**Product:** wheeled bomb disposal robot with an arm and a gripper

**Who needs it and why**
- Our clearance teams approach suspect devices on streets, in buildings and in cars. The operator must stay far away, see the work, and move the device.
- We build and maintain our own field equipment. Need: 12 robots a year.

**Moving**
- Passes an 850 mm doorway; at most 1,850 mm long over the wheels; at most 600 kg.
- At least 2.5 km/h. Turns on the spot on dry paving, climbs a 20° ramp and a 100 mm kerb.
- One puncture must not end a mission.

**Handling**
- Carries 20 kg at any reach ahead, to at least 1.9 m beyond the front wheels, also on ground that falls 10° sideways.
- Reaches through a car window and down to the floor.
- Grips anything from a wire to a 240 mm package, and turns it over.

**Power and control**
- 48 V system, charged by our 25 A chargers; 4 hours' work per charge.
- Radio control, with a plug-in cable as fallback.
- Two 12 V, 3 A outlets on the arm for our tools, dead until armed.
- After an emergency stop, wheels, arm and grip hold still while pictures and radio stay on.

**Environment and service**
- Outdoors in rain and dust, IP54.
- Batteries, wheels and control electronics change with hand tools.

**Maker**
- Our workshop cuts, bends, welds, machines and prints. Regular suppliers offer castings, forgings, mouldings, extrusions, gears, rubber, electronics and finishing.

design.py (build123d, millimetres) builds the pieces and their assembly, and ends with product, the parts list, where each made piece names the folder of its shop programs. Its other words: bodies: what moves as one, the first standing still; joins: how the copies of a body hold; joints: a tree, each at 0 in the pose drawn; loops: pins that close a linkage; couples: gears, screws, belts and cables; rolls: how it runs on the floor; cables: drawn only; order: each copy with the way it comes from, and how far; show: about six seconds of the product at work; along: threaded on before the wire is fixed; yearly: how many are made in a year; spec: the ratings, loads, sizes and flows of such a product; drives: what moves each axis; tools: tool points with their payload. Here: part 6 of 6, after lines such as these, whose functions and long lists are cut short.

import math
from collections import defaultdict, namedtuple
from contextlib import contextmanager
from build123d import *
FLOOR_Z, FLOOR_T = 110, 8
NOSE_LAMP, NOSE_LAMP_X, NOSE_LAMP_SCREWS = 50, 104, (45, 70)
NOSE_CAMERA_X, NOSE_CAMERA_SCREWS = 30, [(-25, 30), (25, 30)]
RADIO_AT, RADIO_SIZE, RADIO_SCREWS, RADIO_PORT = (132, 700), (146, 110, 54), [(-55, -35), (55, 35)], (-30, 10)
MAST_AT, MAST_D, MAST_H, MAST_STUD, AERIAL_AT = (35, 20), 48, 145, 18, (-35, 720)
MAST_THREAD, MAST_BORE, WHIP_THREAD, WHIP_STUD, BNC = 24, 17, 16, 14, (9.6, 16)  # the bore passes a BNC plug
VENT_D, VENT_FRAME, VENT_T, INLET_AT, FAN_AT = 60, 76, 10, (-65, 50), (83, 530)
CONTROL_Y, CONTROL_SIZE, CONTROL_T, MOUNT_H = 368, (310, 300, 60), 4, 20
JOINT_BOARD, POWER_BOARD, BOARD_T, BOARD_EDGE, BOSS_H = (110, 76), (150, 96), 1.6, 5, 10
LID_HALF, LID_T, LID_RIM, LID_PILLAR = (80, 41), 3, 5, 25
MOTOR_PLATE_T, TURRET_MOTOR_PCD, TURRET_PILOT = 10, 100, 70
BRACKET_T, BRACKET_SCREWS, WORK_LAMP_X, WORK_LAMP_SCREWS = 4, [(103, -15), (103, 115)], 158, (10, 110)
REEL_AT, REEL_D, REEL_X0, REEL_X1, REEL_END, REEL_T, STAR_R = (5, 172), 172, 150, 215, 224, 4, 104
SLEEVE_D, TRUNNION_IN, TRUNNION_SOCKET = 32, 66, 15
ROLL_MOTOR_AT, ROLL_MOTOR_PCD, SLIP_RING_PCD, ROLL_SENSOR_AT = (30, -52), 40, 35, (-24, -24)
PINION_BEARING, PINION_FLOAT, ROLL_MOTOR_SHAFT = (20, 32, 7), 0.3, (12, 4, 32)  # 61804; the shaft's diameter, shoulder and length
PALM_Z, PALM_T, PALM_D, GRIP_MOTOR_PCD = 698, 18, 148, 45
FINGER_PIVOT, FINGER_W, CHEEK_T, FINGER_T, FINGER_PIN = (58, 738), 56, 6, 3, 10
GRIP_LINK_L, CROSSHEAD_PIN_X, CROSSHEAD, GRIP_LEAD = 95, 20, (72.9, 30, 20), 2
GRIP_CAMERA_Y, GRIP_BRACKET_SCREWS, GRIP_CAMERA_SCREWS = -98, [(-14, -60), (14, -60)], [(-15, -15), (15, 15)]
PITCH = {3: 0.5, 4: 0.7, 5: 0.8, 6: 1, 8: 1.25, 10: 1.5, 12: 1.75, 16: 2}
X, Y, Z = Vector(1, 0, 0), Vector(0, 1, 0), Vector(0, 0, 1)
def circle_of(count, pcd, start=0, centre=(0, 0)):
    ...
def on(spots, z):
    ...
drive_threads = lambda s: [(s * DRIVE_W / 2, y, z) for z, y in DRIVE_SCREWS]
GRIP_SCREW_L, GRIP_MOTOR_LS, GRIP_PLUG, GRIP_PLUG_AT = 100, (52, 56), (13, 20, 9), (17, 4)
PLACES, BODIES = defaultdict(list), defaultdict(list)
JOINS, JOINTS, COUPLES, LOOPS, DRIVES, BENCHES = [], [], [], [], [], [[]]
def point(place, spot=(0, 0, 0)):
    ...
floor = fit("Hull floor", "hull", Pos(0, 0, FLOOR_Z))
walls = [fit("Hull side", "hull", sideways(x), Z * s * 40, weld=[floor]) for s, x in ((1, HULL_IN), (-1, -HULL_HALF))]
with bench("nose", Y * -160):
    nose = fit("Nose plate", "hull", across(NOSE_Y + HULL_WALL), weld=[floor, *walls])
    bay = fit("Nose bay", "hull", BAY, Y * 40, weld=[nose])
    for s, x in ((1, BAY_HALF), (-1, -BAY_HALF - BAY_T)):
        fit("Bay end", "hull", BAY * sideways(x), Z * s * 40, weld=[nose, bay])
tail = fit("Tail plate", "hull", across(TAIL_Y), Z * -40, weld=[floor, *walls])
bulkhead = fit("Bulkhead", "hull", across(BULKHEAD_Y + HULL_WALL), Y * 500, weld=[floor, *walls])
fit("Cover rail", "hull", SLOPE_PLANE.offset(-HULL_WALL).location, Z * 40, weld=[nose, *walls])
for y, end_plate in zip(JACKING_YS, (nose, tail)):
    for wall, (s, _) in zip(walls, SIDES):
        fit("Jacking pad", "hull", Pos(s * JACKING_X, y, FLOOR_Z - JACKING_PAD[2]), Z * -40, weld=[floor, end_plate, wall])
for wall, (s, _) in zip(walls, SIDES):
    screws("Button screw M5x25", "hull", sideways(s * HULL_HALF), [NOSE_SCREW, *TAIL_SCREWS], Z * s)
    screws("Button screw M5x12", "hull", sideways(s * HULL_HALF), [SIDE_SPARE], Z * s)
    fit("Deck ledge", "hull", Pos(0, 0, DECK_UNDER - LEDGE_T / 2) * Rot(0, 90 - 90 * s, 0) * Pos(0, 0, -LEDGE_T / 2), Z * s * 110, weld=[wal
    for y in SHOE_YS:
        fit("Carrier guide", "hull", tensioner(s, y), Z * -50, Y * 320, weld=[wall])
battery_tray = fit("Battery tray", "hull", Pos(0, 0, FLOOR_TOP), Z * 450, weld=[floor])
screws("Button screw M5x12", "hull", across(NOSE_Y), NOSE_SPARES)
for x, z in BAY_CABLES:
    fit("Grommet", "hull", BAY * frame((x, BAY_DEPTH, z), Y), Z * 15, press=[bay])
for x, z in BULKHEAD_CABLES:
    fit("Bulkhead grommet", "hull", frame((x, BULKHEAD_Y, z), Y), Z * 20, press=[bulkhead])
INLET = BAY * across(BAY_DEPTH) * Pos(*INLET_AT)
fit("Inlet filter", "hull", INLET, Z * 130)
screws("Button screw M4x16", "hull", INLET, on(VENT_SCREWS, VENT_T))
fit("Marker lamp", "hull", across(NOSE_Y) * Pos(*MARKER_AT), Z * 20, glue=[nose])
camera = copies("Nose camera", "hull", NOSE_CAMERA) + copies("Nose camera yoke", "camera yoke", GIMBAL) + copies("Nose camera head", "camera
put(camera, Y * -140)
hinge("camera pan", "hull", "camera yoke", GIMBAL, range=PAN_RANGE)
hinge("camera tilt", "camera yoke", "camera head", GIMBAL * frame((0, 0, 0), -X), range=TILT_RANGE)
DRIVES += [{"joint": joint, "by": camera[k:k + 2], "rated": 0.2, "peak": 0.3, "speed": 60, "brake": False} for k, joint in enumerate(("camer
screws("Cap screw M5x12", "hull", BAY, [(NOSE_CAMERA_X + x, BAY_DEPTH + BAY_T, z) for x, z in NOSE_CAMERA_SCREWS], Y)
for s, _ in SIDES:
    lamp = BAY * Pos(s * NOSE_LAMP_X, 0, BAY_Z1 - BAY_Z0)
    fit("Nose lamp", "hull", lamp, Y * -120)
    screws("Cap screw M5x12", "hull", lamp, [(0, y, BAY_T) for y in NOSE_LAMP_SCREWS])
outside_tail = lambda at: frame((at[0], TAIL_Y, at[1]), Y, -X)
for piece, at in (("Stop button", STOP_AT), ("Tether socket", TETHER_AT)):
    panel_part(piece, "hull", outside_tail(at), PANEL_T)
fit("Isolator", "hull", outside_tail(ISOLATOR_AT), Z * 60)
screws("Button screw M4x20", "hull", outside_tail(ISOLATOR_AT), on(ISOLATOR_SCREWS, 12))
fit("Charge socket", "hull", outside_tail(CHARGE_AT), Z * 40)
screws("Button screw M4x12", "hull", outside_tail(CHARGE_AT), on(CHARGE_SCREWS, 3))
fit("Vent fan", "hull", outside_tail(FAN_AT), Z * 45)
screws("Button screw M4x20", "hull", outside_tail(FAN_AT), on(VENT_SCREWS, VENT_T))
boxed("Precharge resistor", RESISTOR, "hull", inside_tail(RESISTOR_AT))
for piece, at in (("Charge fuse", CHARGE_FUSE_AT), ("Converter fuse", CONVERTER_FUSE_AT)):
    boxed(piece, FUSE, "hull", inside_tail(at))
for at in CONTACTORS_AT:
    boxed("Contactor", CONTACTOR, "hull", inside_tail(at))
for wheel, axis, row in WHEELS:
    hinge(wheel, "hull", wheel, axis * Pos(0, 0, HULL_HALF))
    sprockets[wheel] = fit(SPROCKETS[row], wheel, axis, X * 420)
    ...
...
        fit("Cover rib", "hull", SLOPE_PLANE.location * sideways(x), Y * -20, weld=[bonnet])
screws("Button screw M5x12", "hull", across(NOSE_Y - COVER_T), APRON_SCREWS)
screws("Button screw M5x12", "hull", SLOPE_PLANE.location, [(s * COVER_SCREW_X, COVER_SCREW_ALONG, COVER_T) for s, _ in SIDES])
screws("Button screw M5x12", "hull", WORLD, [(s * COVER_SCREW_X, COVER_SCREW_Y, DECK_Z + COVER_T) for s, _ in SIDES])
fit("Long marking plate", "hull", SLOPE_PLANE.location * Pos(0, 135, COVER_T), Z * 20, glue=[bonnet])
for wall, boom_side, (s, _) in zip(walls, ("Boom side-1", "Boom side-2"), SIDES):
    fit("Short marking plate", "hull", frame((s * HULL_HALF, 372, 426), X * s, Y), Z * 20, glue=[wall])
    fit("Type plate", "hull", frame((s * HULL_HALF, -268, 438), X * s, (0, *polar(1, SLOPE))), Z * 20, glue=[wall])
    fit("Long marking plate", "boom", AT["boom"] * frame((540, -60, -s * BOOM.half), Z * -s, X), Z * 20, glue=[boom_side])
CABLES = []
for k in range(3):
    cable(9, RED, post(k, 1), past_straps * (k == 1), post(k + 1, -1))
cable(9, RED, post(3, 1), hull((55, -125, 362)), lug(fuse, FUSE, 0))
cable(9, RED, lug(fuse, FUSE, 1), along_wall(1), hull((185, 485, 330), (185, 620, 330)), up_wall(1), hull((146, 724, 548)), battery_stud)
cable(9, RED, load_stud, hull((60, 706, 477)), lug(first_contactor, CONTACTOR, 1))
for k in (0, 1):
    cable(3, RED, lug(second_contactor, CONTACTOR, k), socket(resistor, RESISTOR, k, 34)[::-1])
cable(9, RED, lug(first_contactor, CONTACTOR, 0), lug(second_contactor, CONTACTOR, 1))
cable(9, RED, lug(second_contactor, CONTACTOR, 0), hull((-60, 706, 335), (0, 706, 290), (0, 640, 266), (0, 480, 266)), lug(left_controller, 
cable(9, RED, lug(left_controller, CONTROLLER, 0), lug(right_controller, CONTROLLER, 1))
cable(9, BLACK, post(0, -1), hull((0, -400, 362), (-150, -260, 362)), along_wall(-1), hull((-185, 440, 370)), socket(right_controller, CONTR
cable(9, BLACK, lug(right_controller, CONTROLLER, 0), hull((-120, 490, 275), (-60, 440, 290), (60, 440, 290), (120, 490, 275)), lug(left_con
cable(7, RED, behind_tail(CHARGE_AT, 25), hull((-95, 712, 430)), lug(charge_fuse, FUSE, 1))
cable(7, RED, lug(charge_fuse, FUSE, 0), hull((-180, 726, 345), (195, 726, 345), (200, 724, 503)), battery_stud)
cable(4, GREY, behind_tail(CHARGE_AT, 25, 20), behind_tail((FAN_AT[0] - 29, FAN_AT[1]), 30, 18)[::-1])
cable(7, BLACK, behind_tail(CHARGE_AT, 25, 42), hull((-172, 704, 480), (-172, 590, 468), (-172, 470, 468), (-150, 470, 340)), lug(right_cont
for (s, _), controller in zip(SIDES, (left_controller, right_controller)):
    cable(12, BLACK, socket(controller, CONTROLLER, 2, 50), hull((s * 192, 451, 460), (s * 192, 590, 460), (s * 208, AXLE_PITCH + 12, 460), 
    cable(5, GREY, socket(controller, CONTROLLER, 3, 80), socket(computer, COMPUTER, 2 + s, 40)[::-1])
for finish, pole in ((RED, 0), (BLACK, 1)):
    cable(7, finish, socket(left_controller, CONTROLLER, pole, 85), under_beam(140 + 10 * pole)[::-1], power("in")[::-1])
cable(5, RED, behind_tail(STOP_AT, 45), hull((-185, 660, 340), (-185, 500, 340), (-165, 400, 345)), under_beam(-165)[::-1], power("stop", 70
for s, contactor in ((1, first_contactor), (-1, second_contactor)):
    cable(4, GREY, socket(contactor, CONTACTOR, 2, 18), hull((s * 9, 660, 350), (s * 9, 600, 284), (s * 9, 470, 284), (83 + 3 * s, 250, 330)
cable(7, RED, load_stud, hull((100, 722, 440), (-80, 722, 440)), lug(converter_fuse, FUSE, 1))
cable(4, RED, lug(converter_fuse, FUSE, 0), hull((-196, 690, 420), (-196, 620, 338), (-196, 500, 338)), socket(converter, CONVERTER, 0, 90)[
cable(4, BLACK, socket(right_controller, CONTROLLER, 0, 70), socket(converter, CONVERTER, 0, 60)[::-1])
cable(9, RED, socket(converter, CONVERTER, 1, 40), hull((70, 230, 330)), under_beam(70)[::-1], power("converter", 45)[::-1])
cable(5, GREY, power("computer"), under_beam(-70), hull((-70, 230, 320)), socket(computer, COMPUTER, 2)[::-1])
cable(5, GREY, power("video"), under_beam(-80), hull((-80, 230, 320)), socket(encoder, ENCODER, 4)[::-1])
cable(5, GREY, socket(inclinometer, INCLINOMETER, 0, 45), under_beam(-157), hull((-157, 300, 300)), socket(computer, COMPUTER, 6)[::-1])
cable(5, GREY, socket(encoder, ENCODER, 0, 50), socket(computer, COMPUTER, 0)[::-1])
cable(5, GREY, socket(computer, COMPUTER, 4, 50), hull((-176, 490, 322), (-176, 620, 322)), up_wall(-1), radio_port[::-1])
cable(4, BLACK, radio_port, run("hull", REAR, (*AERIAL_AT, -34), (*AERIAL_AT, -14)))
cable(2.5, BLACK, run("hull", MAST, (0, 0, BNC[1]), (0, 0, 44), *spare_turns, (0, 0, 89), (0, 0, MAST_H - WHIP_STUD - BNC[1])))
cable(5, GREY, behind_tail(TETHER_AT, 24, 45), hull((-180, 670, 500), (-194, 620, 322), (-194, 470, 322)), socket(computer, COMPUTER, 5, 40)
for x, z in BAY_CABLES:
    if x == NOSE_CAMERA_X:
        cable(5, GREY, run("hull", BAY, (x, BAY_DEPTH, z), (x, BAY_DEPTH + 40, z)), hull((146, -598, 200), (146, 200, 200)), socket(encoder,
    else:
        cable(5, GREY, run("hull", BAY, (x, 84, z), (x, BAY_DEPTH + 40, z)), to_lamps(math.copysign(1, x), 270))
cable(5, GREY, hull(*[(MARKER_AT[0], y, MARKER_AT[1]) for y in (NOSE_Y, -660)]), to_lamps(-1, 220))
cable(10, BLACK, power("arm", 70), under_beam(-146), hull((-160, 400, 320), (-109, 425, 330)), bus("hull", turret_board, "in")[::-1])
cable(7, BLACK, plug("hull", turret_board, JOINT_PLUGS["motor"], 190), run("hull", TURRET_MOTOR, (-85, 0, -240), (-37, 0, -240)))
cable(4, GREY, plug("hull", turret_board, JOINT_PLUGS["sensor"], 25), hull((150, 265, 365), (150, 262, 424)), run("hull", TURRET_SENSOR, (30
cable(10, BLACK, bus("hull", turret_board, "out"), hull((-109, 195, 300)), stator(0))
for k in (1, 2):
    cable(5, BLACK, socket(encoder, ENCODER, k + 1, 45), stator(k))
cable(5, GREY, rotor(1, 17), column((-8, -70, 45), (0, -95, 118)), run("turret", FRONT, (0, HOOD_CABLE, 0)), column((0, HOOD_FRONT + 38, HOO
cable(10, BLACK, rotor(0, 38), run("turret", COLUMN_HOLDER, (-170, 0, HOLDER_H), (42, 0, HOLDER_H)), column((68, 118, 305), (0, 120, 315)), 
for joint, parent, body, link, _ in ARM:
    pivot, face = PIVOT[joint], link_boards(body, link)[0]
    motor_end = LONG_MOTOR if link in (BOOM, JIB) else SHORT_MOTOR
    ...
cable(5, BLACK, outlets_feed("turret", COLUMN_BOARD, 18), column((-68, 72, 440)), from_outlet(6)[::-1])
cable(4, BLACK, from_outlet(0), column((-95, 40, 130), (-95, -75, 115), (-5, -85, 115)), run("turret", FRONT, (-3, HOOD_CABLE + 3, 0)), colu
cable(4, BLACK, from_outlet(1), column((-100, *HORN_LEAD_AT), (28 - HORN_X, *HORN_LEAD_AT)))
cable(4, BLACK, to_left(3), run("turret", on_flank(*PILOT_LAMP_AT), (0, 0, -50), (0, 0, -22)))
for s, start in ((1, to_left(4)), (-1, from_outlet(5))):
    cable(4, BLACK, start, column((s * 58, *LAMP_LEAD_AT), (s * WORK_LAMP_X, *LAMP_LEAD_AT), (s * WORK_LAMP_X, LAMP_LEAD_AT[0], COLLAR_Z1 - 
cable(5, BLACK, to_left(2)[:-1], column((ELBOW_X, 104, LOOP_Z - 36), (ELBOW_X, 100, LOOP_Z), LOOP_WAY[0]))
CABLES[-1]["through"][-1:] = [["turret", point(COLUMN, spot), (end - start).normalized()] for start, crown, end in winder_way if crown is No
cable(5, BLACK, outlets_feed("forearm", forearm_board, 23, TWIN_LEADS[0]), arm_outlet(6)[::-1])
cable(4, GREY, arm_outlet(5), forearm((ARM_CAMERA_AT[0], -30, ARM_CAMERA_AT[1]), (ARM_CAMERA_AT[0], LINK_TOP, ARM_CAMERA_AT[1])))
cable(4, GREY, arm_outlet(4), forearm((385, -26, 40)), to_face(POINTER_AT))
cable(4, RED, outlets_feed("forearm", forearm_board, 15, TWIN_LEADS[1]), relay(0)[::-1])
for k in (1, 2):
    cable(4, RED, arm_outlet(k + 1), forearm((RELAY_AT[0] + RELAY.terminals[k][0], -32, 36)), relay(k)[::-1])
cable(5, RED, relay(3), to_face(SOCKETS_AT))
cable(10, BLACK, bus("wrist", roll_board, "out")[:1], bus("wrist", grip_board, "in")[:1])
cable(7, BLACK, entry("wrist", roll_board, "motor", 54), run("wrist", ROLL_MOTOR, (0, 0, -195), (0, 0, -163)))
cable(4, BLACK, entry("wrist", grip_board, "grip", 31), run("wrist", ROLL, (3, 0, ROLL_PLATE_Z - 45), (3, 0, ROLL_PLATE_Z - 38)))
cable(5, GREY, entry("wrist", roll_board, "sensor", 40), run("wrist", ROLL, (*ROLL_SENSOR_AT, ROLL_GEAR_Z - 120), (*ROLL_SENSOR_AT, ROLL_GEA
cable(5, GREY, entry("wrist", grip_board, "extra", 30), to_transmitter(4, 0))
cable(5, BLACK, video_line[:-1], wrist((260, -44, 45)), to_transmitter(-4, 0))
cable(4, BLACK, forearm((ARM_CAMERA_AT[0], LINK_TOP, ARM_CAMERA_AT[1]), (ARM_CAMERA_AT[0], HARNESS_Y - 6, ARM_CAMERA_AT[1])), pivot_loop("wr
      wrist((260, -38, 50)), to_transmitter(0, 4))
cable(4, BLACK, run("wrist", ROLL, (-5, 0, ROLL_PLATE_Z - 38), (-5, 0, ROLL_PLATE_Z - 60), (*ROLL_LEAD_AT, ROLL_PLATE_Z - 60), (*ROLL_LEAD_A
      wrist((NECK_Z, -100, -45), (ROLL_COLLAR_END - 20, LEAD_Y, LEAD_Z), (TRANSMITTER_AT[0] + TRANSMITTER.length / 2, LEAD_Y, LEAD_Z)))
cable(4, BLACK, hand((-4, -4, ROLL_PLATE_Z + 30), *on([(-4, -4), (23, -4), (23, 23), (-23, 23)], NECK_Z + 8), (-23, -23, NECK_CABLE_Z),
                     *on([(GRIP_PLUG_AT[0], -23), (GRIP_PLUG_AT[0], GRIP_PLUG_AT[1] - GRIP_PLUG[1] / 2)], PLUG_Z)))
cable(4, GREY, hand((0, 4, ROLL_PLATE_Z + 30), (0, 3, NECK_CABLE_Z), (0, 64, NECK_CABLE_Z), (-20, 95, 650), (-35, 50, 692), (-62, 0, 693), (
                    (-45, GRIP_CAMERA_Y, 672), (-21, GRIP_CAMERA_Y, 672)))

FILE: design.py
def threads(d, spots, depth, along=Z, pitch=None, male=False):
    return [{"male": male, "d": d, "pitch": pitch or PITCH[d], "from": spot, "to": Vector(*spot) + along * depth} for spot in spots]


BLUE, SILVER = "#24385c paint", "#d4d6da paint"
DRIVE_UNIT = "shaft-mounted bevel planetary geared motor 48 V 1500 W, 70:1, hollow shaft 28 with two keyways, with brake and encoder"
CAMERA_UNIT = "pan and tilt camera with geared motors 12 V 6 W, IP66"
TURRET_UNIT = "planetary geared motor 48 V 200 W, 300:1, frame 115, shaft 32 on tapered roller bearings for 9 kN, with brake and encoder"
ROLL_UNIT = "planetary geared motor 48 V 80 W, 150:1, with brake and encoder"
GRIP_UNIT = "planetary geared motor 48 V 80 W, 66:1, with thrust bearing, encoder, side-entry plug and lead screw M16"
LONG_UNIT = "self-contained electro-hydraulic cylinder actuator 50/25, stroke to 360, 48 V 500 W, push 30 kN, pull 23.5 kN, two-stage pump for 22 mm/s to 16 kN and 12 mm/s beyond, with stop tube, holding valve, encoder, and 4-20 mA pressure sensors for both chambers on a socket of their own"
SHORT_UNIT = "self-contained electro-hydraulic cylinder actuator 45/25 x 188 on trunnions, 48 V 400 W, push 22 kN, pull 15.4 kN, two-stage pump for 24 mm/s to 12 kN and 13 mm/s beyond, with stop tube, holding valve and encoder"

product = {
    "name": "Six-wheel bomb disposal robot",
    "yearly": 12,
    "pieces": {
        "Hull floor": {"folder": "hull_floor", "material": "aluminium 5052-H32", "finish": BLUE},
        "Jacking pad": {"folder": "jacking_pad", "material": "aluminium 5052-H32", "finish": BLUE},
        "Hull side": {"folder": "hull_side", "material": "aluminium 5052-H32", "finish": BLUE},
        "Nose plate": {"folder": "nose_plate", "material": "aluminium 5052-H32", "finish": BLUE},
        "Nose bay": {"folder": "nose_bay", "material": "aluminium 5052-H32", "finish": BLUE},
        "Bay end": {"folder": "bay_end", "material": "aluminium 5052-H32", "finish": BLUE},
        "Tail plate": {"folder": "tail_plate", "material": "aluminium 5052-H32", "finish": BLUE},
        "Bulkhead": {"folder": "bulkhead", "material": "aluminium 5052-H32", "finish": BLUE},
        "Cover rail": {"folder": "cover_rail", "material": "aluminium 5052-H32", "finish": BLUE},
        "Battery tray": {"folder": "battery_tray", "material": "aluminium 5052-H32", "finish": BLUE},
        "Cross beam": {"folder": "cross_beam", "material": "aluminium 6061-T6", "finish": "aluminium"},
        "Deck": {"folder": "deck", "material": "aluminium 6061-T6", "finish": BLUE},
        "Deck seal": {"bought": "polyurethane joint sealant, gunned", "material": "rubber", "finish": BLUE, "grams": 38},
        "Deck shim": {"folder": "deck_shim", "material": "aluminium 5052-H32", "finish": "aluminium"},
        "Deck ledge": {"folder": "deck_ledge", "material": "aluminium 5052-H32", "finish": BLUE},
        "Front cover": {"folder": "front_cover", "material": "aluminium 5052-H32", "finish": BLUE},
        "Cover rib": {"folder": "cover_rib", "material": "aluminium 5052-H32", "finish": BLUE},
        "Cover gasket": {"folder": "cover_gasket", "material": "foam", "finish": "black rubber"},
        "Rear gasket": {"folder": "rear_gasket", "material": "rubber EPDM", "finish": "black rubber"},
        "Rear cover": {"folder": "rear_cover", "material": "stainless steel 304", "finish": "stainless steel"},
        "Hatch": {"folder": "hatch", "material": "aluminium 5052-H32", "finish": BLUE},
        "Hatch gasket": {"folder": "hatch_gasket", "material": "rubber EPDM", "finish": "black rubber"},
        "Cross gasket": {"folder": "cross_gasket", "material": "foam", "finish": "black rubber"},
        "Battery pad": {"folder": "battery_pad", "material": "foam", "finish": "black rubber"},
        "Axle race spacer": {"folder": "axle_race_spacer", "material": "steel C45", "finish": "blackened steel"},
        "Idler race spacer": {"folder": "idler_race_spacer", "material": "steel C45", "finish": "blackened steel"},
        "Roll race spacer": {"folder": "roll_race_spacer", "material": "steel C45", "finish": "blackened steel"},
        "Battery strap": {"folder": "battery_strap", "material": "aluminium 5052-H32", "finish": "aluminium"},
        "Control tray": {"folder": "control_tray", "material": "aluminium 5052-H32", "finish": "aluminium"},
        "Long marking plate": {"folder": "long_marking_plate", "material": "stainless steel 304", "finish": "stainless steel"},
        "Short marking plate": {"folder": "short_marking_plate", "material": "stainless steel 304", "finish": "stainless steel"},
        "Type plate": {"folder": "type_plate", "material": "stainless steel 304", "finish": "stainless steel"},
        "Power board": {"folder": "power_board", "material": "FR4", "finish": "green plastic"},
        "Joint board": {"folder": "joint_board", "material": "FR4", "finish": "green plastic"},
        "Board cover": {"folder": "board_cover", "material": "PA12", "finish": "black paint"},
        "Board gasket": {"folder": "board_gasket", "material": "foam", "finish": "black rubber"},
        "Wrist board cover": {"folder": "wrist_board_cover", "material": "PA12", "finish": "black paint"},
        "Wrist board gasket": {"folder": "wrist_board_gasket", "material": "foam", "finish": "black rubber"},
        "Mast": {"folder": "mast", "material": "aluminium 6061-T6", "finish": "aluminium", "threads": threads(MAST_THREAD, [(0, 0, -3)], MAST_STUD - 3, -Z, 1.5, male=True)},
        "Mast cap": {"folder": "mast_cap", "material": "aluminium 6061-T6", "finish": "aluminium"},
        "Axle housing": {"folder": "axle_housing", "material": "aluminium 6061-T6", "finish": "aluminium"},
        "Axle": {"folder": "axle", "material": "alloy steel 42CrMo4", "finish": "blackened steel"},
        "Drive axle": {"folder": "drive_axle", "material": "alloy steel 42CrMo4", "finish": "blackened steel"},
        "Wheel hub": {"folder": "wheel_hub", "material": "aluminium 7075-T6", "finish": "dark grey anodised aluminium"},
        "Hub cap": {"folder": "hub_cap", "material": "steel C45", "finish": "blackened steel"},
        "Inner rim": {"folder": "inner_rim", "material": "aluminium 5052-H32", "finish": SILVER},
        "Outer rim": {"folder": "outer_rim", "material": "aluminium 5052-H32", "finish": SILVER},
        "Rim flap": {"folder": "rim_flap", "material": "PA12", "finish": "white plastic"},
        "Bead ring": {"folder": "bead_ring", "material": "aluminium 6063-T6", "finish": "black paint"},
        "Chain shoe": {"folder": "chain_shoe", "material": "acetal (POM)", "finish": "white plastic"},
        "Chain slider": {"folder": "chain_slider", "material": "acetal (POM)", "finish": "white plastic"},
        "Shoe carrier": {"folder": "shoe_carrier", "material": "mild steel S235", "finish": "zinc steel"},
        "Carrier guide": {"folder": "carrier_guide", "material": "aluminium 6061-T6", "finish": BLUE},
        "Torque arm": {"folder": "torque_arm", "material": "aluminium 6061-T6", "finish": "aluminium"},
        "Torque anchor": {"folder": "torque_anchor", "material": "aluminium 6061-T6", "finish": "aluminium"},
        "Idler stub": {"folder": "idler_stub", "material": "steel C45", "finish": "blackened steel"},
        "Idler wheel": {"folder": "idler_wheel", "material": "aluminium 6061-T6", "finish": "aluminium"},
        "Idler cap": {"folder": "idler_cap", "material": "steel C45", "finish": "blackened steel"},
        "Turret hub": {"folder": "turret_hub", "material": "aluminium 6061-T6", "finish": "aluminium"},
        "Turret gear": {"folder": "turret_gear", "material": "steel C45", "finish": "blackened steel"},
        "Turret pinion": {"folder": "turret_pinion", "material": "alloy steel 42CrMo4", "finish": "blackened steel"},
        "Motor post": {"folder": "motor_post", "material": "steel C45", "finish": "zinc steel"},
        "Turret motor plate": {"folder": "turret_motor_plate", "material": "aluminium 6061-T6", "finish": "aluminium"},
        "Column base": {"folder": "column_base", "material": "mild steel S235", "finish": BLUE},
        "Column left side": {"folder": "column_left_side", "material": "mild steel S235", "finish": BLUE},
        "Column right side": {"folder": "column_right_side", "material": "mild steel S235", "finish": BLUE},
        "Column back": {"folder": "column_back", "material": "mild steel S235", "finish": BLUE},
        "Column front rib": {"folder": "column_front_rib", "material": "mild steel S235", "finish": BLUE},
        "Column rear rib": {"folder": "column_rear_rib", "material": "mild steel S235", "finish": BLUE},
        "Column cover": {"folder": "column_cover", "material": "mild steel S235", "finish": BLUE},
        "Long cleat": {"folder": "long_cleat", "material": "mild steel S235", "finish": BLUE},
        "Short cleat": {"folder": "short_cleat", "material": "mild steel S235", "finish": BLUE},
        "Column head": {"folder": "column_head", "material": "mild steel S235", "finish": BLUE},
        "Head lid": {"folder": "head_lid", "material": "mild steel S235", "finish": BLUE},
        "Collar band": {"folder": "collar_band", "material": "mild steel S235", "finish": BLUE},
        "Collar shelf": {"folder": "collar_shelf", "material": "mild steel S235", "finish": BLUE},
        "Column lug": {"folder": "column_lug", "material": "structural steel S355", "finish": BLUE},
        "Lamp bracket": {"folder": "lamp_bracket", "material": "stainless steel 304", "finish": "stainless steel"},
        "Cable elbow": {"folder": "cable_elbow", "material": "stainless steel 304", "finish": "stainless steel"},
        "Camera hood": {"folder": "camera_hood", "material": "PA12", "finish": SILVER},
        "Reel spindle": {"folder": "reel_spindle", "material": "stainless steel 304", "finish": "stainless steel", "threads": threads(16, [(0, 0, REEL_END + 9)], 24, male=True)},
        "Reel hub": {"folder": "reel_hub", "material": "aluminium 6061-T6", "finish": BLUE},
        "Reel flange": {"folder": "reel_flange", "material": "aluminium 5052-H32", "finish": BLUE},
        "Reel washer": {"folder": "reel_washer", "material": "rubber EPDM", "finish": "black rubber"},
        "Drag washer": {"folder": "drag_washer", "material": "stainless steel 304", "finish": "stainless steel"},
        "Reel knob": {"folder": "reel_knob", "material": "aluminium 6061-T6", "finish": "aluminium", "threads": threads(16, [(0, 0, 0)], 34)},
        "Reel star": {"folder": "reel_star", "material": "aluminium 5052-H32", "finish": "aluminium"},
        "Horn post": {"folder": "horn_post", "material": "mild steel S235", "finish": BLUE},
        "Boom side": {"folder": "boom_side", "material": "structural steel S355", "finish": BLUE},
        "Jib side": {"folder": "jib_side", "material": "structural steel S355", "finish": BLUE},
        "Forearm left side": {"folder": "forearm_left_side", "material": "structural steel S355", "finish": BLUE},
        "Forearm right side": {"folder": "forearm_right_side", "material": "structural steel S355", "finish": BLUE},
        "Wrist left side": {"folder": "wrist_left_side", "material": "structural steel S355", "finish": BLUE},
        "Wrist right side": {"folder": "wrist_right_side", "material": "structural steel S355", "finish": BLUE},
        "Boom top": {"folder": "boom_top", "material": "structural steel S355", "finish": BLUE},
        "Boom belly": {"folder": "boom_belly", "material": "aluminium 5052-H32", "finish": BLUE},
        "Boom boss": {"folder": "boom_boss", "material": "structural steel S355", "finish": BLUE},
        "Shoulder pin": {"folder": "shoulder_pin", "material": "alloy steel 42CrMo4", "finish": "blackened steel"},
        "Jib top": {"folder": "jib_top", "material": "structural steel S355", "finish": BLUE},
        "Jib belly": {"folder": "jib_belly", "material": "aluminium 5052-H32", "finish": BLUE},
        "Jib boss": {"folder": "jib_boss", "material": "structural steel S355", "finish": BLUE},
        "Knuckle pin": {"folder": "knuckle_pin", "material": "alloy steel 42CrMo4", "finish": "blackened steel"},
        "Forearm top": {"folder": "forearm_top", "material": "structural steel S355", "finish": BLUE},
        "Forearm belly": {"folder": "forearm_belly", "material": "aluminium 5052-H32", "finish": BLUE},
        "Forearm boss": {"folder": "forearm_boss", "material": "structural steel S355", "finish": BLUE},
        "Elbow pin": {"folder": "elbow_pin", "material": "alloy steel 42CrMo4", "finish": "blackened steel"},
        "Wrist top": {"folder": "wrist_top", "material": "structural steel S355", "finish": BLUE},
        "Wrist belly": {"folder": "wrist_belly", "material": "aluminium 5052-H32", "finish": BLUE},
        "Wrist boss": {"folder": "wrist_boss", "material": "structural steel S355", "finish": BLUE},
        "Wrist pin": {"folder": "wrist_pin", "material": "alloy steel 42CrMo4", "finish": "blackened steel"},

        "Boom rail": {"folder": "boom_rail", "material": "mild steel S235", "finish": BLUE},
        "Forearm rail": {"folder": "forearm_rail", "material": "mild steel S235", "finish": BLUE},
        "Tailed doubler": {"folder": "tailed_doubler", "material": "structural steel S355", "finish": BLUE},
        "Fan doubler": {"folder": "fan_doubler", "material": "structural steel S355", "finish": BLUE},
        "Root doubler": {"folder": "root_doubler", "material": "structural steel S355", "finish": BLUE},
        "Lever": {"folder": "lever", "material": "structural steel S355", "finish": BLUE},
        "Boom lug": {"folder": "boom_lug", "material": "structural steel S355", "finish": BLUE},
        "Cross tube": {"folder": "cross_tube", "material": "structural steel S355", "finish": BLUE},
        "Shoulder bush": {"folder": "shoulder_bush", "material": "phosphor bronze", "finish": "bronze"},
        "Link bush": {"folder": "link_bush", "material": "phosphor bronze", "finish": "bronze"},
        "Lift pin": {"folder": "lift_pin", "material": "alloy steel 42CrMo4", "finish": "chrome"},
        "Pivot cap": {"folder": "pivot_cap", "material": "stainless steel 303", "finish": "stainless steel"},
        "Small cap": {"folder": "small_cap", "material": "stainless steel 303", "finish": "stainless steel"},
        "Lift sleeve": {"folder": "lift_sleeve", "material": "structural steel S355", "finish": BLUE},
        "Trunnion boss": {"folder": "trunnion_boss", "material": "structural steel S355", "finish": BLUE},
        "Trunnion pin": {"folder": "trunnion_pin", "material": "stainless steel 303", "finish": "stainless steel"},
        "Eye pin": {"folder": "eye_pin", "material": "alloy steel 42CrMo4", "finish": "chrome"},
        "Probe clamp": {"folder": "probe_clamp", "material": "aluminium 6061-T6", "finish": "aluminium"},
        "Probe tube": {"folder": "probe_tube", "material": "stainless steel 304", "finish": "stainless steel"},
        "Probe rod": {"folder": "probe_rod", "material": "mild steel S235", "finish": "dark grey paint"},
        "Wrist guard": {"folder": "wrist_guard", "material": "stainless steel 304", "finish": "stainless steel"},
        "Roll motor plate": {"folder": "roll_motor_plate", "material": "aluminium 6061-T6", "finish": "aluminium"},
        "Roll post": {"folder": "roll_post", "material": "steel C45", "finish": "zinc steel"},
        "Wrist end plate": {"folder": "wrist_end_plate", "material": "aluminium 6061-T6", "finish": "aluminium"},
        "Roll collar": {"folder": "roll_collar", "material": "aluminium 6061-T6", "finish": "aluminium"},
        "Roll shaft": {"folder": "roll_shaft", "material": "steel C45", "finish": BLUE},
        "Roll gear": {"folder": "roll_gear", "material": "steel C45", "finish": "blackened steel"},
        "Roll pinion": {"folder": "roll_pinion", "material": "alloy steel 42CrMo4", "finish": "blackened steel"},
        "Neck": {"folder": "neck", "material": "aluminium 6061-T6", "finish": BLUE},
        "Palm": {"folder": "palm", "material": "aluminium 7075-T6", "finish": BLUE},
        "Finger cheek": {"folder": "finger_cheek", "material": "stainless steel 304", "finish": "stainless steel"},
        "Finger back": {"folder": "finger_back", "material": "stainless steel 304", "finish": "stainless steel"},
        "Finger tip": {"folder": "finger_tip", "material": "stainless steel 304", "finish": "stainless steel"},
        "Finger pad": {"folder": "finger_pad", "material": "rubber EPDM", "finish": "dark grey rubber"},
        "Grip link": {"folder": "grip_link", "material": "stainless steel 304", "finish": "stainless steel"},
        "Crosshead": {"folder": "crosshead", "material": "phosphor bronze", "finish": "bronze"},
        "Slide bar": {"folder": "slide_bar", "material": "stainless steel 304", "finish": "stainless steel"},
        "Finger pin": {"folder": "finger_pin", "material": "alloy steel 42CrMo4", "finish": "zinc steel"},
        "Crosshead pin": {"folder": "crosshead_pin", "material": "alloy steel 42CrMo4", "finish": "zinc steel"},
        "Grip camera bracket": {"folder": "grip_camera_bracket", "material": "stainless steel 304", "finish": "stainless steel"},
        "Tyre": {"bought": "knobbly tyre 60/100-10 with tube, for rims 1.40 to 1.60", "material": "rubber NR", "finish": "black rubber", "grams": 2100},
        "Tube valve": {"bought": "inner tube's valve, bent 45 degrees, with cap", "material": "rubber EPDM", "finish": "black rubber", "grams": 10},
        "Long valve hose": {"bought": "flexible tyre valve extension hose 135 mm", "material": "rubber EPDM", "finish": "black rubber", "grams": 18},
        "Rim stud": {"bought": "STUD M6x18", "finish": SILVER},
        "Locking nut M6": {"bought": "ISO7040 M6"},
        "Drive key": {"bought": "parallel key DIN 6885 A 8 x 7 x 70", "material": "steel", "finish": "steel", "grams": 30},
        "Spring pin": {"bought": "spring pin ISO 8752 4 x 10", "material": "spring steel", "finish": "blackened steel", "grams": 0.6},
        "Grease nipple": {"bought": "grease nipple DIN 71412 A M6", "material": "steel", "finish": "zinc steel", "grams": 3, "threads": threads(6, [(0, 0, 0)], 6, -Z, male=True)},
        "Breather": {"bought": "membrane breather vent M12 x 1.5", "material": "PA6", "finish": "black plastic", "grams": 3, "threads": threads(12, [(0, 0, 0)], 12, -Z, 1.5, male=True)},
        "Inlet filter": {"bought": "air inlet filter 60 mm, IP54", "finish": "black plastic", "grams": 35},
        "Vent fan": {"bought": "brushless filter fan 60 mm, 48 V 2 W, 10 m3/h, IP54", "finish": "black plastic", "grams": 110},
        "Cable clip": {"bought": "adhesive cable clip 10 mm", "material": "PA6", "finish": "black plastic", "grams": 3},
        "Cable holder": {"bought": "screw-on cable holder 10 mm with M5 insert", "material": "PA6", "finish": "black plastic", "grams": 6, "threads": threads(5, [(0, 0, 0)], 10)},
        "Rivet bush M4": {"bought": "knurled anchor rivet nut M4 for 3 mm sheet", "material": "steel", "finish": "zinc steel", "grams": 2, "threads": threads(4, [(0, 0, 0.1)], 6.7)},
        "Rivet bush M5": {"bought": "knurled anchor rivet nut M5 for 3 mm sheet", "material": "steel", "finish": "zinc steel", "grams": 3, "threads": threads(5, [(0, 0, 0.1)], 7.3)},
        "Charge fuse": {"bought": "fuse holder with 30 A 58 V fuse", "finish": "black plastic", "grams": 90},
        "Converter fuse": {"bought": "fuse holder with 10 A 58 V fuse", "finish": "black plastic", "grams": 90},
        "Idler tyre": {"bought": "solid rubber press-on tyre 240 x 48 - 190", "material": "rubber NR", "finish": "dark grey rubber", "grams": 950},
        "Sprocket": {"bought": "sprocket for chain 525, 20 teeth, hardened, hub 48 long, bore 30 with two keyways", "material": "steel", "finish": "steel", "grams": 950},
        "Drive sprocket": {"bought": "centre-plate sprocket for chain 525, 20 teeth, hardened, hub 48 long, bore 30 with two keyways", "material": "steel", "finish": "steel", "grams": 950},
        "Twin sprocket": {"bought": "double sprocket for chain 525, 20 teeth, hardened, hub 48 long, bore 30 with two keyways", "material": "steel", "finish": "steel", "grams": 1260},
        "Short chain": {"bought": "sealed roller chain ISO 10190 525, 100 links, riveted, breaking load 42 kN", "material": "steel", "finish": "blackened steel", "grams": 1700},
        "Axle bearing inner ring": {"bought": "double-row ball bearing 4206-2RS 30 x 62 x 20", "material": "steel", "finish": "steel", "grams": 100},
        "Axle bearing outer ring": {"bought": "double-row ball bearing 4206-2RS 30 x 62 x 20", "material": "steel", "finish": "steel", "grams": 190},
        "Idler bearing inner ring": {"bought": "BEARING 6204"},
        "Idler bearing outer ring": {"bought": "BEARING 6204"},
        "Roll bearing inner ring": {"bought": "tapered roller bearing 32007 X 35 x 62 x 18", "material": "steel", "finish": "steel", "grams": 125},
        "Roll bearing outer ring": {"bought": "tapered roller bearing 32007 X 35 x 62 x 18", "material": "steel", "finish": "steel", "grams": 100},
        "Pinion bearing inner ring": {"bought": "BEARING 6804"},
        "Pinion bearing outer ring": {"bought": "BEARING 6804"},
        "Slewing inner ring": {"bought": "sealed crossed roller bearing RU228 160 x 295 x 35", "material": "steel", "finish": "steel", "grams": 4600},
        "Slewing outer ring": {"bought": "sealed crossed roller bearing RU228 160 x 295 x 35", "material": "steel", "finish": "steel", "grams": 6800},
        "Axle seal": {"bought": "radial shaft seal DIN 3760 40 x 62 x 7", "material": "rubber NBR", "finish": "black rubber", "grams": 20},
        "Turret seal": {"bought": "radial shaft seal DIN 3760 210 x 240 x 15", "material": "rubber NBR", "finish": "black rubber", "grams": 230},
        "Roll seal": {"bought": "radial shaft seal DIN 3760 42 x 62 x 7", "material": "rubber NBR", "finish": "black rubber", "grams": 18},
        "Grip seal": {"bought": "radial shaft seal DIN 3760 16 x 32 x 7", "material": "rubber NBR", "finish": "black rubber", "grams": 8},
        "Axle key": {"bought": "parallel key DIN 6885 A 8 x 7 x 45", "material": "steel", "finish": "steel", "grams": 19},
        "Roll key": {"bought": "parallel key DIN 6885 A 8 x 7 x 20", "material": "steel", "finish": "steel", "grams": 8},
        "Axle locknut": {"bought": "self-locking locknut KM6 M30 x 1.5", "material": "steel", "finish": "steel", "grams": 43, "threads": threads(30, [(0, 0, 0)], 7, Z, 1.5)},
        "Roll locknut": {"bought": "self-locking locknut KM7 M35 x 1.5", "material": "steel", "finish": "steel", "grams": 65, "threads": threads(35, [(0, 0, 0)], 8, Z, 1.5)},
        "Trunnion bush": {"bought": "PTFE-lined wrapped bush ISO 3547 20 x 23 x 10", "material": "bronze", "finish": "bronze", "grams": 8},
        "Eye bush": {"bought": "PTFE-lined wrapped bush ISO 3547 20 x 23 x 25", "material": "bronze", "finish": "bronze", "grams": 19},
        "Drive unit": {"bought": DRIVE_UNIT, "material": "aluminium", "finish": "dark grey paint", "grams": 20200, "threads": [t for s in (1, -1) for t in threads(8, drive_threads(s), 20, X * -s)]},
        "Drive unit output": {"bought": DRIVE_UNIT, "material": "steel", "finish": "steel", "grams": 1000},
        "Torque bush": {"bought": "bonded rubber bush with steel sleeves 20 x 40 x 25", "material": "rubber NR", "finish": "black rubber", "grams": 85},
        "Turret motor": {"bought": TURRET_UNIT, "material": "steel", "finish": "black paint", "grams": 8600, "threads": threads(10, on(circle_of(4, TURRET_MOTOR_PCD, 45), 0), 27, -Z)},
        "Turret motor shaft": {"bought": TURRET_UNIT, "material": "steel", "finish": "steel", "grams": 500, "threads": threads(8, [(0, 0, 53.5)], 24, -Z)},
        "Roll motor": {"bought": ROLL_UNIT, "material": "steel", "finish": "black paint", "grams": 1350, "threads": threads(4, on(circle_of(4, ROLL_MOTOR_PCD, 45), 0), 12, -Z)},
        "Roll motor shaft": {"bought": ROLL_UNIT, "material": "steel", "finish": "steel", "grams": 80, "threads": threads(4, [(0, 0, ROLL_MOTOR_SHAFT[2])], 12, -Z)},
        "Grip motor": {"bought": GRIP_UNIT, "material": "steel", "finish": "black paint", "grams": 1150, "threads": threads(5, on(circle_of(4, GRIP_MOTOR_PCD, 45), 0), 14.5, -Z)},
        "Grip screw": {"bought": GRIP_UNIT, "material": "steel", "finish": "steel", "grams": 200, "threads": threads(16, [(0, 0, GRIP_SCREW_L)], 78, -Z, GRIP_LEAD, male=True) + threads(8, [(0, 0, GRIP_SCREW_L)], 18, -Z)},
        "Long cylinder": {"bought": LONG_UNIT, "material": "aluminium", "finish": "black paint", "grams": 7800},
        "Long cylinder rod": {"bought": LONG_UNIT, "material": "steel", "finish": "chrome", "grams": 1800},
        "Knuckle cylinder rod": {"bought": LONG_UNIT, "material": "steel", "finish": "chrome", "grams": 2000},
        "Short cylinder": {"bought": SHORT_UNIT, "material": "steel", "finish": "black paint", "grams": 4300, "threads": [t for s in (1, -1) for t in threads(8, [(0, 0, s * (TRUNNION_IN - 0.5 - TRUNNION_SOCKET))], 18, Z * -s)]},
        "Short cylinder rod": {"bought": SHORT_UNIT, "material": "steel", "finish": "chrome", "grams": 1200},
        "Wrist cylinder rod": {"bought": SHORT_UNIT, "material": "steel", "finish": "chrome", "grams": 1400},
        "Slip ring": {"bought": "capsule slip ring, 18 ways, 5 A", "material": "ABS", "finish": "black plastic", "grams": 45},
        "Slip ring rotor": {"bought": "capsule slip ring, 18 ways, 5 A", "material": "ABS", "finish": "black plastic", "grams": 15},
        "Slip ring coupling": {"bought": "rubber bush 16 x 24 x 10", "material": "rubber EPDM", "finish": "black rubber", "grams": 3},
        "Turret slip ring": {"bought": "slip ring, 4 ways 30 A, 12 signal ways and 2 video ways, IP65", "material": "aluminium", "finish": "aluminium", "grams": 450},
        "Turret slip ring rotor": {"bought": "slip ring, 4 ways 30 A, 12 signal ways and 2 video ways, IP65", "material": "aluminium", "finish": "aluminium", "grams": 250},
        "Battery": {"bought": "sealed lead-acid battery 12 V 75 Ah", "finish": "dark grey plastic", "grams": 23500},
        "Main fuse": {"bought": "fuse holder with 100 A 58 V fuse", "finish": "black plastic", "grams": 90},
        "Isolator": {"bought": "battery isolator switch 48 V 150 A, flange with four holes", "finish": "grey plastic", "grams": 260},
        "Stop button": {"bought": "emergency stop switch 22 mm with locating lug, for panels 1 to 6, two break contacts, IP67", "finish": "red plastic", "grams": 60, "threads": threads(22, [(0, 0, -2)], 10, -Z, 1.5, male=True)},
        "Contactor": {"bought": "DC contactor 48 V 100 A, 12 V coil", "finish": "black plastic", "grams": 380},
        "Precharge resistor": {"bought": "aluminium-clad precharge resistor 10 ohm", "finish": "aluminium", "grams": 40},
        "Traction controller": {"bought": "brushless motor controller 48 V 50 A with CAN and brake output", "finish": "aluminium", "grams": 1100},
        "Computer": {"bought": "fanless vehicle computer 12 V 20 W with CAN", "finish": "dark grey paint", "grams": 900},
        "Inclinometer": {"bought": "two-axis inclinometer with gyro, 12 V 1 W, CAN, IP67", "finish": "black plastic", "grams": 150},
        "Video encoder": {"bought": "four-channel video encoder 12 V 6 W, 80 ms delay", "finish": "black paint", "grams": 220},
        "Converter": {"bought": "DC-DC converter 48 V to 12 V 300 W, common minus, with low-voltage cut-off", "finish": "aluminium", "grams": 520},
        "Radio": {"bought": "radio transceiver 12 V 10 W, IP67", "material": "aluminium", "finish": "aluminium", "grams": 1100, "threads": threads(5, on(RADIO_SCREWS, 0), 12) + threads(MAST_THREAD, [(*MAST_AT, RADIO_SIZE[2])], MAST_STUD + 3, -Z, 1.5)},
        "Whip base": {"bought": "UHF half-wave whip antenna, insulated base M16 x 1 with BNC socket", "finish": "black plastic", "grams": 90, "threads": threads(WHIP_THREAD, [(0, 0, 0)], WHIP_STUD, -Z, 1, male=True)},
        "Whip": {"bought": "UHF half-wave whip antenna, insulated base M16 x 1 with BNC socket", "finish": "stainless steel", "grams": 70},
        "Video aerial": {"bought": "video antenna with M22 panel base", "finish": "black plastic", "grams": 140, "threads": threads(22, [(0, 0, 0)], 14, -Z, 1.5, male=True)},
        "Tether socket": {"bought": "circular panel socket M22, 8 poles, IP67", "finish": "nickel", "grams": 45, "threads": threads(22, [(0, 0, 0)], 24, -Z, 1.5, male=True)},
        "Charge socket": {"bought": "charging socket 48 V 25 A with flap", "finish": "aluminium", "grams": 190},
        "Cable gland": {"bought": "conduit gland M22 x 1.5", "material": "PA6", "finish": "black plastic", "grams": 18, "threads": threads(22, [(0, 0, 0)], 14, -Z, 1.5, male=True)},
        "Conduit": {"bought": "corrugated polyurethane robot conduit 21 mm", "material": "TPU", "finish": "black plastic", "grams": 60},
        "Panel nut": {"bought": "panel nut M22 x 1.5", "material": "brass", "finish": "nickel", "grams": 10, "threads": threads(22, [(0, 0, 0)], 5, Z, 1.5)},
        "Grommet": {"bought": "rubber grommet 6 x 16 x 4", "material": "rubber EPDM", "finish": "black rubber", "grams": 1},
        "Plate grommet": {"bought": "split rubber grommet 4 x 16 x 12", "material": "rubber EPDM", "finish": "black rubber", "grams": 3},
        "Neck grommet": {"bought": "split sealing grommet 4 x 12 x 12", "material": "rubber EPDM", "finish": "black rubber", "grams": 2},
        "Bulkhead grommet": {"bought": "rubber grommet 38 x 44 x 12", "material": "rubber EPDM", "finish": "black rubber", "grams": 9},
        "Cover grommet": {"bought": "rubber grommet 12.5 x 16 x 3", "material": "rubber EPDM", "finish": "black rubber", "grams": 1},
        "Lead grommet": {"bought": "rubber grommet 6 x 10 x 5", "material": "rubber EPDM", "finish": "black rubber", "grams": 1},
        "Harness grommet": {"bought": "rubber grommet 30 x 60 x 15", "material": "rubber EPDM", "finish": "black rubber", "grams": 45},
        "Harness entry": {"bought": "split sealing grommet 10 x 25 x 3", "material": "rubber EPDM", "finish": "black rubber", "grams": 3},
        "Motor entry": {"bought": "split sealing grommet 7 x 25 x 3", "material": "rubber EPDM", "finish": "black rubber", "grams": 3},
        "Grip entry": {"bought": "split sealing grommet 4 x 25 x 3", "material": "rubber EPDM", "finish": "black rubber", "grams": 3},
        "Lead entry": {"bought": "split sealing grommet 5 x 16 x 3", "material": "rubber EPDM", "finish": "black rubber", "grams": 1},
        "Twin entry": {"bought": "split sealing grommet 16 x 3 for two cables", "material": "rubber EPDM", "finish": "black rubber", "grams": 1},
        "Blank entry": {"bought": "blind rubber grommet 16 x 3", "material": "rubber EPDM", "finish": "black rubber", "grams": 1},
        "Probe tube plug": {"bought": "tube end plug 25", "material": "LDPE", "finish": "black plastic", "grams": 3},
        "Probe rod plug": {"bought": "tube end plug 20", "material": "LDPE", "finish": "black plastic", "grams": 2},
        "Roll sensor": {"bought": "inductive index sensor M8 x 1, 5 V, IP67, with lock nut", "finish": "nickel", "grams": 20, "threads": threads(8, [(0, 0, 0)], 27, -Z, 1, male=True)},
        "Nose lamp": {"bought": "LED driving lamp 12 V 10 W, IP67", "material": "aluminium", "finish": "white paint", "grams": 320, "threads": threads(5, [(0, y, 0) for y in NOSE_LAMP_SCREWS], 12, -Z)},
        "Marker lamp": {"bought": "self-adhesive three-LED marker lamp 12 V 1 W, IP67", "finish": "white plastic", "grams": 15},
        "Nose camera": {"bought": CAMERA_UNIT, "material": "aluminium", "finish": "black plastic", "grams": 430, "threads": threads(5, [(x, 0, z) for x, z in NOSE_CAMERA_SCREWS], 12, -Y)},
        "Nose camera yoke": {"bought": CAMERA_UNIT, "material": "aluminium", "finish": "black plastic", "grams": 120},
        "Nose camera head": {"bought": CAMERA_UNIT, "material": "aluminium", "finish": "black plastic", "grams": 150},
        "Column camera": {"bought": "colour camera module 12 V 2 W, IP67", "finish": "black plastic", "grams": 70},
        "Arm camera": {"bought": "zoom camera on foot 12 V 4 W, IP67", "finish": SILVER, "grams": 480},
        "Grip camera": {"bought": "colour camera with LED lamp 12 V 3 W, IP67", "material": "aluminium", "finish": "white paint", "grams": 160, "threads": threads(3, on(GRIP_CAMERA_SCREWS, 0), 8, -Z)},
        "Work lamp": {"bought": "LED spot lamp 12 V 15 W, IP67", "material": "aluminium", "finish": "aluminium", "grams": 620, "threads": threads(5, [(0, y, 0) for y in WORK_LAMP_SCREWS], 12, -Z)},
        "Pilot lamp": {"bought": "LED pilot lamp 16 mm, 12 V 0.3 W, IP67", "finish": "dark red plastic", "grams": 12},
        "Horn": {"bought": "electronic warning horn 12 V 10 W, IP66", "finish": "black plastic", "grams": 480},
        "Laser pointer": {"bought": "laser pointer module on foot 12 V 1 mW, IP67", "finish": "dark red paint", "grams": 50},
        "Tool sockets": {"bought": "twin accessory socket plate 12 V, IP67", "finish": "stainless steel", "grams": 90},
        "Outlet module": {"bought": "CAN output module 12 V, six protected high-side outputs of 3 A, an M8 socket each, IP67", "finish": "black plastic", "grams": 160},
        "Arming relay": {"bought": "sealed safety relay, three poles 5 A, 12 V coil, M8 sockets, IP67", "finish": "black plastic", "grams": 90},
        "Video transmitter": {"bought": "two-channel video line transmitter 12 V 4 W, IP67", "finish": "black plastic", "grams": 450},
        "Angle sensor": {"bought": "absolute magnetic read head 5 V, SSI, potted, IP67", "finish": "black plastic", "grams": 45},
        "Turret sensor": {"bought": "gear-reading multiturn position sensor 5 V, SSI", "finish": "black plastic", "grams": 40},
        "Shoulder magnet arc": {"bought": "magnetic scale segment, bore 56, 145 degrees", "finish": "black plastic", "grams": 6},
        "Link magnet arc": {"bought": "magnetic scale segment, bore 50, 145 degrees", "finish": "black plastic", "grams": 12},
        "Line": {"bought": "braided pulling line 3 mm, 100 m, wound", "material": "cord", "finish": "#ddd9cc plastic", "grams": 600},
        "Rubber mount": {"bought": "rubber mount 25 x 20, M6 stud and thread", "finish": "black rubber", "grams": 25, "threads": threads(6, [(0, 0, 0)], FLOOR_T, -Z, male=True) + threads(6, [(0, 0, MOUNT_H)], 8, -Z)},
        "Board pillar": {"bought": "hexagon pillar M3 x 10, male and female", "material": "brass", "finish": "nickel", "grams": 2, "threads": threads(3, [(0, 0, 0)], 6, -Z, male=True) + threads(3, [(0, 0, BOSS_H)], 7, -Z)},
        "Cover pillar": {"bought": "hexagon pillar M3 x 25, male and female", "material": "brass", "finish": "nickel", "grams": 5, "threads": threads(3, [(0, 0, 0)], 6, -Z, male=True) + threads(3, [(0, 0, LID_PILLAR)], 7, -Z)},
        "Weld boss": {"bought": "tapped weld stud ISO 13918 IT M3 x 10", "material": "mild steel S235", "finish": BLUE, "grams": 2, "threads": threads(3, [(0, 0, 0)], BOSS_H)},
        "Weld boss M4": {"bought": "tapped weld stud ISO 13918 IT M4 x 10", "material": "mild steel S235", "finish": BLUE, "grams": 3, "threads": threads(4, [(0, 0, 0)], BOSS_H)},
        "Long weld boss": {"bought": "tapped weld stud ISO 13918 IT M3 x 20", "material": "mild steel S235", "finish": BLUE, "grams": 3, "threads": threads(3, [(0, 0, 0)], 2 * BOSS_H)},
        "Insert M4": {"bought": "INSERT M4x8"},
        "Eye pin clip": {"bought": "DIN6799 12"},
        "Finger pin clip": {"bought": "DIN6799 8"},
        "Washer M8": {"bought": "ISO7089 M8"},
        "Washer M10": {"bought": "ISO7089 M10"},
        "Locking nut M10": {"bought": "ISO7040 M10"},
        "Nut M8": {"bought": "ISO4032 M8"},
        "Large washer M8": {"bought": "large washer 8.4 x 24 x 2", "material": "steel", "finish": "zinc steel", "grams": 6},
        "Thick washer M8": {"bought": "thick washer DIN 7349 8.4 x 21 x 4", "material": "steel", "finish": "zinc steel", "grams": 9},
        "Thick washer M6": {"bought": "thick washer DIN 7349 6.4 x 17 x 3", "material": "steel", "finish": "zinc steel", "grams": 4.6},
        "Turret pinion washer": {"bought": "large washer 8.4 x 42 x 2", "material": "steel", "finish": "zinc steel", "grams": 21},
        "Shim ring": {"bought": "shim washer DIN 988 6 x 12, 0.1 to 2 thick to suit", "material": "stainless steel 304", "finish": "stainless steel", "grams": 0.7},
        "Hub bolt M12x30": {"bought": "ISO4017 M12x30", "finish": "blackened steel"},
        "Jack screw M8x120": {"bought": "ISO4017 M8x120", "finish": "zinc steel"},
        "Set screw M5x6": {"bought": "ISO4026 M5x6", "finish": "stainless steel"},
        "Button screw M4x10": {"bought": "ISO7380 M4x10", "finish": "stainless steel"},
        "Button screw M4x12": {"bought": "ISO7380 M4x12", "finish": "stainless steel"},
        "Button screw M4x16": {"bought": "ISO7380 M4x16", "finish": "stainless steel"},
        "Button screw M4x20": {"bought": "ISO7380 M4x20", "finish": "stainless steel"},
        "Button screw M5x10": {"bought": "ISO7380 M5x10", "finish": "stainless steel"},
        "Button screw M5x12": {"bought": "ISO7380 M5x12", "finish": "stainless steel"},
        "Button screw M5x16": {"bought": "ISO7380 M5x16", "finish": "stainless steel"},
        "Button screw M5x20": {"bought": "ISO7380 M5x20", "finish": "stainless steel"},
        "Button screw M5x25": {"bought": "ISO7380 M5x25", "finish": "stainless steel"},
        "Button screw M6x20": {"bought": "ISO7380 M6x20", "finish": "stainless steel"},
        "Button screw M6x30": {"bought": "ISO7380 M6x30", "finish": "stainless steel"},
        "Button screw M8x16": {"bought": "ISO7380 M8x16", "finish": "stainless steel"},
        "Button screw M8x25": {"bought": "ISO7380 M8x25", "finish": "stainless steel"},
        "Button screw M8x30": {"bought": "ISO7380 M8x30", "finish": "stainless steel"},
        "Button screw M10x20": {"bought": "ISO7380 M10x20", "finish": "stainless steel"},
        "Button screw M10x70": {"bought": "ISO7380 M10x70", "finish": "zinc steel"},
        "Cap screw M3x6": {"bought": "ISO4762 M3x6", "finish": "zinc steel"},
        "Cap screw M3x8": {"bought": "ISO4762 M3x8", "finish": "zinc steel"},
        "Cap screw M3x10": {"bought": "ISO4762 M3x10", "finish": "zinc steel"},
        "Cap screw M4x8": {"bought": "ISO4762 M4x8", "finish": "zinc steel"},
        "Cap screw M4x12": {"bought": "ISO4762 M4x12", "finish": "zinc steel"},
        "Cap screw M4x20": {"bought": "ISO4762 M4x20", "finish": "zinc steel"},
        "Cap screw M5x12": {"bought": "ISO4762 M5x12", "finish": "zinc steel"},
        "Cap screw M5x25": {"bought": "ISO4762 M5x25", "finish": "zinc steel"},
        "Cap screw M5x30": {"bought": "ISO4762 M5x30", "finish": "zinc steel"},
        "Cap screw M5x60": {"bought": "ISO4762 M5x60", "finish": "zinc steel"},
        "Cap screw M6x10": {"bought": "ISO4762 M6x10", "finish": "zinc steel"},
        "Cap screw M8x20": {"bought": "ISO4762 M8x20", "finish": "zinc steel"},
        "Cap screw M8x25": {"bought": "ISO4762 M8x25", "finish": "zinc steel"},
        "Cap screw M10x35": {"bought": "ISO4762 M10x35", "finish": "zinc steel"},
        "Cap screw M10x40": {"bought": "ISO4762 M10x40", "finish": "zinc steel"},
        "Cap screw M10x90": {"bought": "ISO4762 M10x90", "finish": "zinc steel"},
        "Sunk screw M5x16": {"bought": "ISO10642 M5x16", "finish": "stainless steel"},
        "Sunk screw M5x25": {"bought": "ISO10642 M5x25", "finish": "stainless steel"},
        "Sunk screw M5x30": {"bought": "ISO10642 M5x30", "finish": "stainless steel"},
        "Sunk screw M6x30": {"bought": "ISO10642 M6x30", "finish": "stainless steel"},
        "Sunk screw M8x20": {"bought": "ISO10642 M8x20", "finish": "stainless steel"},
        "Sunk screw M8x35": {"bought": "ISO10642 M8x35", "finish": "stainless steel"},
        "Sunk screw M8x50": {"bought": "ISO10642 M8x50", "finish": "stainless steel"},
        "Sunk screw M10x30": {"bought": "ISO10642 M10x30", "finish": "stainless steel"},
    },
    "bodies": BODIES,
    "joins": JOINS,
    "joints": JOINTS,  # the ranges are each joint's own; the computer keeps the arm off the hull and the ground
    "loops": LOOPS,
    "couples": COUPLES,
    "drives": DRIVES,
    "rolls": {"along": [0, -1, 0], "wheels": TYRES},
    # 20 kg at any reach ahead. Against tipping, the computer weighs the load by the pressures on both sides of the lift and knuckle pistons. From that, the joint
    # angles and the links' masses it works out the centre of mass, and from the inclinometer its plumb line. It stops any move of arm or wheels that takes this line
    # more than 250 from the middle plane or 400 from the middle axle. The outer tyres stand at 348 and the end axles at 635, which leaves 6 and 15 degrees in hand.
    # The wheels change speed by 1 m/s2 at most, and run at half speed once the line is 250 from the middle axle, so that even a dead stop doesn't tip the robot.
    # With a pressure signal under 4 mA the arm only draws in
    "tools": [{"on": "Palm-1", "at": point(ROLL, (0, 0, FINGER_PIVOT[1] + 251)), "payload_kg": 20}],

    # 48 V, 100 A: four 12 V 75 Ah batteries, the main fuse 150 from their post, isolator, then two contactors in series; 25 mm2 to the two traction controllers.
    #   The first contactor charges the bus with 5 A through the 10 ohm resistor across the second, which closes at 90% of the battery's voltage.
    #   A bus that rises too early or too fast shows a welded contact, and the robot doesn't start.
    # Charging, 25 A: from the socket through a 30 A fuse to the battery's side of the isolator. The charger's pilot pins feed the vent fan, and it charges only while
    #   that turns. The air comes in at the nose bay, passes over the batteries and leaves at the top of the tail: 10 m3/h, where EN 62485 asks for 0.7.
    # 48 V, 20 A arm bus: from behind the contactors through the power board's fuse; one harness (power, 12 V, CAN) through the turret's slip ring and
    #   from joint board to joint board, on two Mini-Fit Plus HCS contacts of 11 A each.
    #   The last board's outgoing plug stays empty, and its switch ends the CAN line. The computer shares the 20 A among the arm's drives.
    # 12 V, 25 A: the converter, behind the isolator and a 10 A fuse, feeds the power board, and that the computer, radio, video encoder, nose lamps and contactor coils (6 A)
    #   and the harness: 13.5 A with lamps, horn and both 3 A tools on, through a 15 A fuse and two contacts in each plug.
    # Traction motors (50 A peak), their brakes and encoders: one 12 mm hybrid cable each to their controller, which has a CAN lead to the computer.
    # Turret, four cylinders, roll and grip (13 A at full force, 15 A fuse): each has a joint board with bridge, brake or valve output and encoder input, and one 7 mm
    #   hybrid cable; the grip's (3 A) is 4 mm and goes through the slip ring, beside that of the grip camera. Angle and index sensors: a lead each to the same boards.
    # Pressure transmitters of the lift and knuckle cylinders: one 4 mm lead from each cylinder to the pressure plug of its joint board.
    # Inclinometer, radio, tether and video encoder: a socket each on the computer. The video transmitter: the accessory plug of the grip's board.
    # Whip: RG-316 with BNC plugs and spare turns, from the radio's socket up the mast's bore to the insulated base.
    # Work lamps, pilot lamp, horn, column camera and winder socket; arm camera, pointer and the two tool sockets: an output each of the column's or the forearm's
    #   outlet module, which hangs on the accessory plug of the joint board there.
    # Tool sockets: both outputs and their return also pass the arming relay, which the forearm's board drives from the 48 V bus. They are dead until the
    #   operator arms and then fires, and after a stop.
    # The stop button lies in series with both contactor coils, which the power board drives; all brakes close without power.
    "cables": CABLES,
    "order": BENCHES[0],
    "show": [
        {"move": {"roll": 500, "grip": 24, "camera tilt": -15}, "seconds": 1.2},
        {"move": {"shoulder": -22, "knuckle": 12, "elbow": -8, "wrist": 12, "wrist roll": 90}, "seconds": 1.4},
        {"move": {"grip": -2}, "seconds": 0.7},
        {"move": {"shoulder": 18, "knuckle": -32, "elbow": -12, "wrist": 50, "wrist roll": 180, "camera tilt": 22}, "seconds": 1.5},
        {"move": {"turret": 50, "roll": 0, "camera pan": 30}, "seconds": 1.4},
    ],
    "spec": {"grams": 450000, "volts": 48, "run_hours": 4, "ip": 54,  # IP54 holds for the hull and for the board covers in the open column and links
             "flows": [{"of": "air", "bar": 0, "in": point(INLET, (0, 0, -2)), "out": point(outside_tail(FAN_AT), (0, 0, -2)), "bore": 20}]},
}
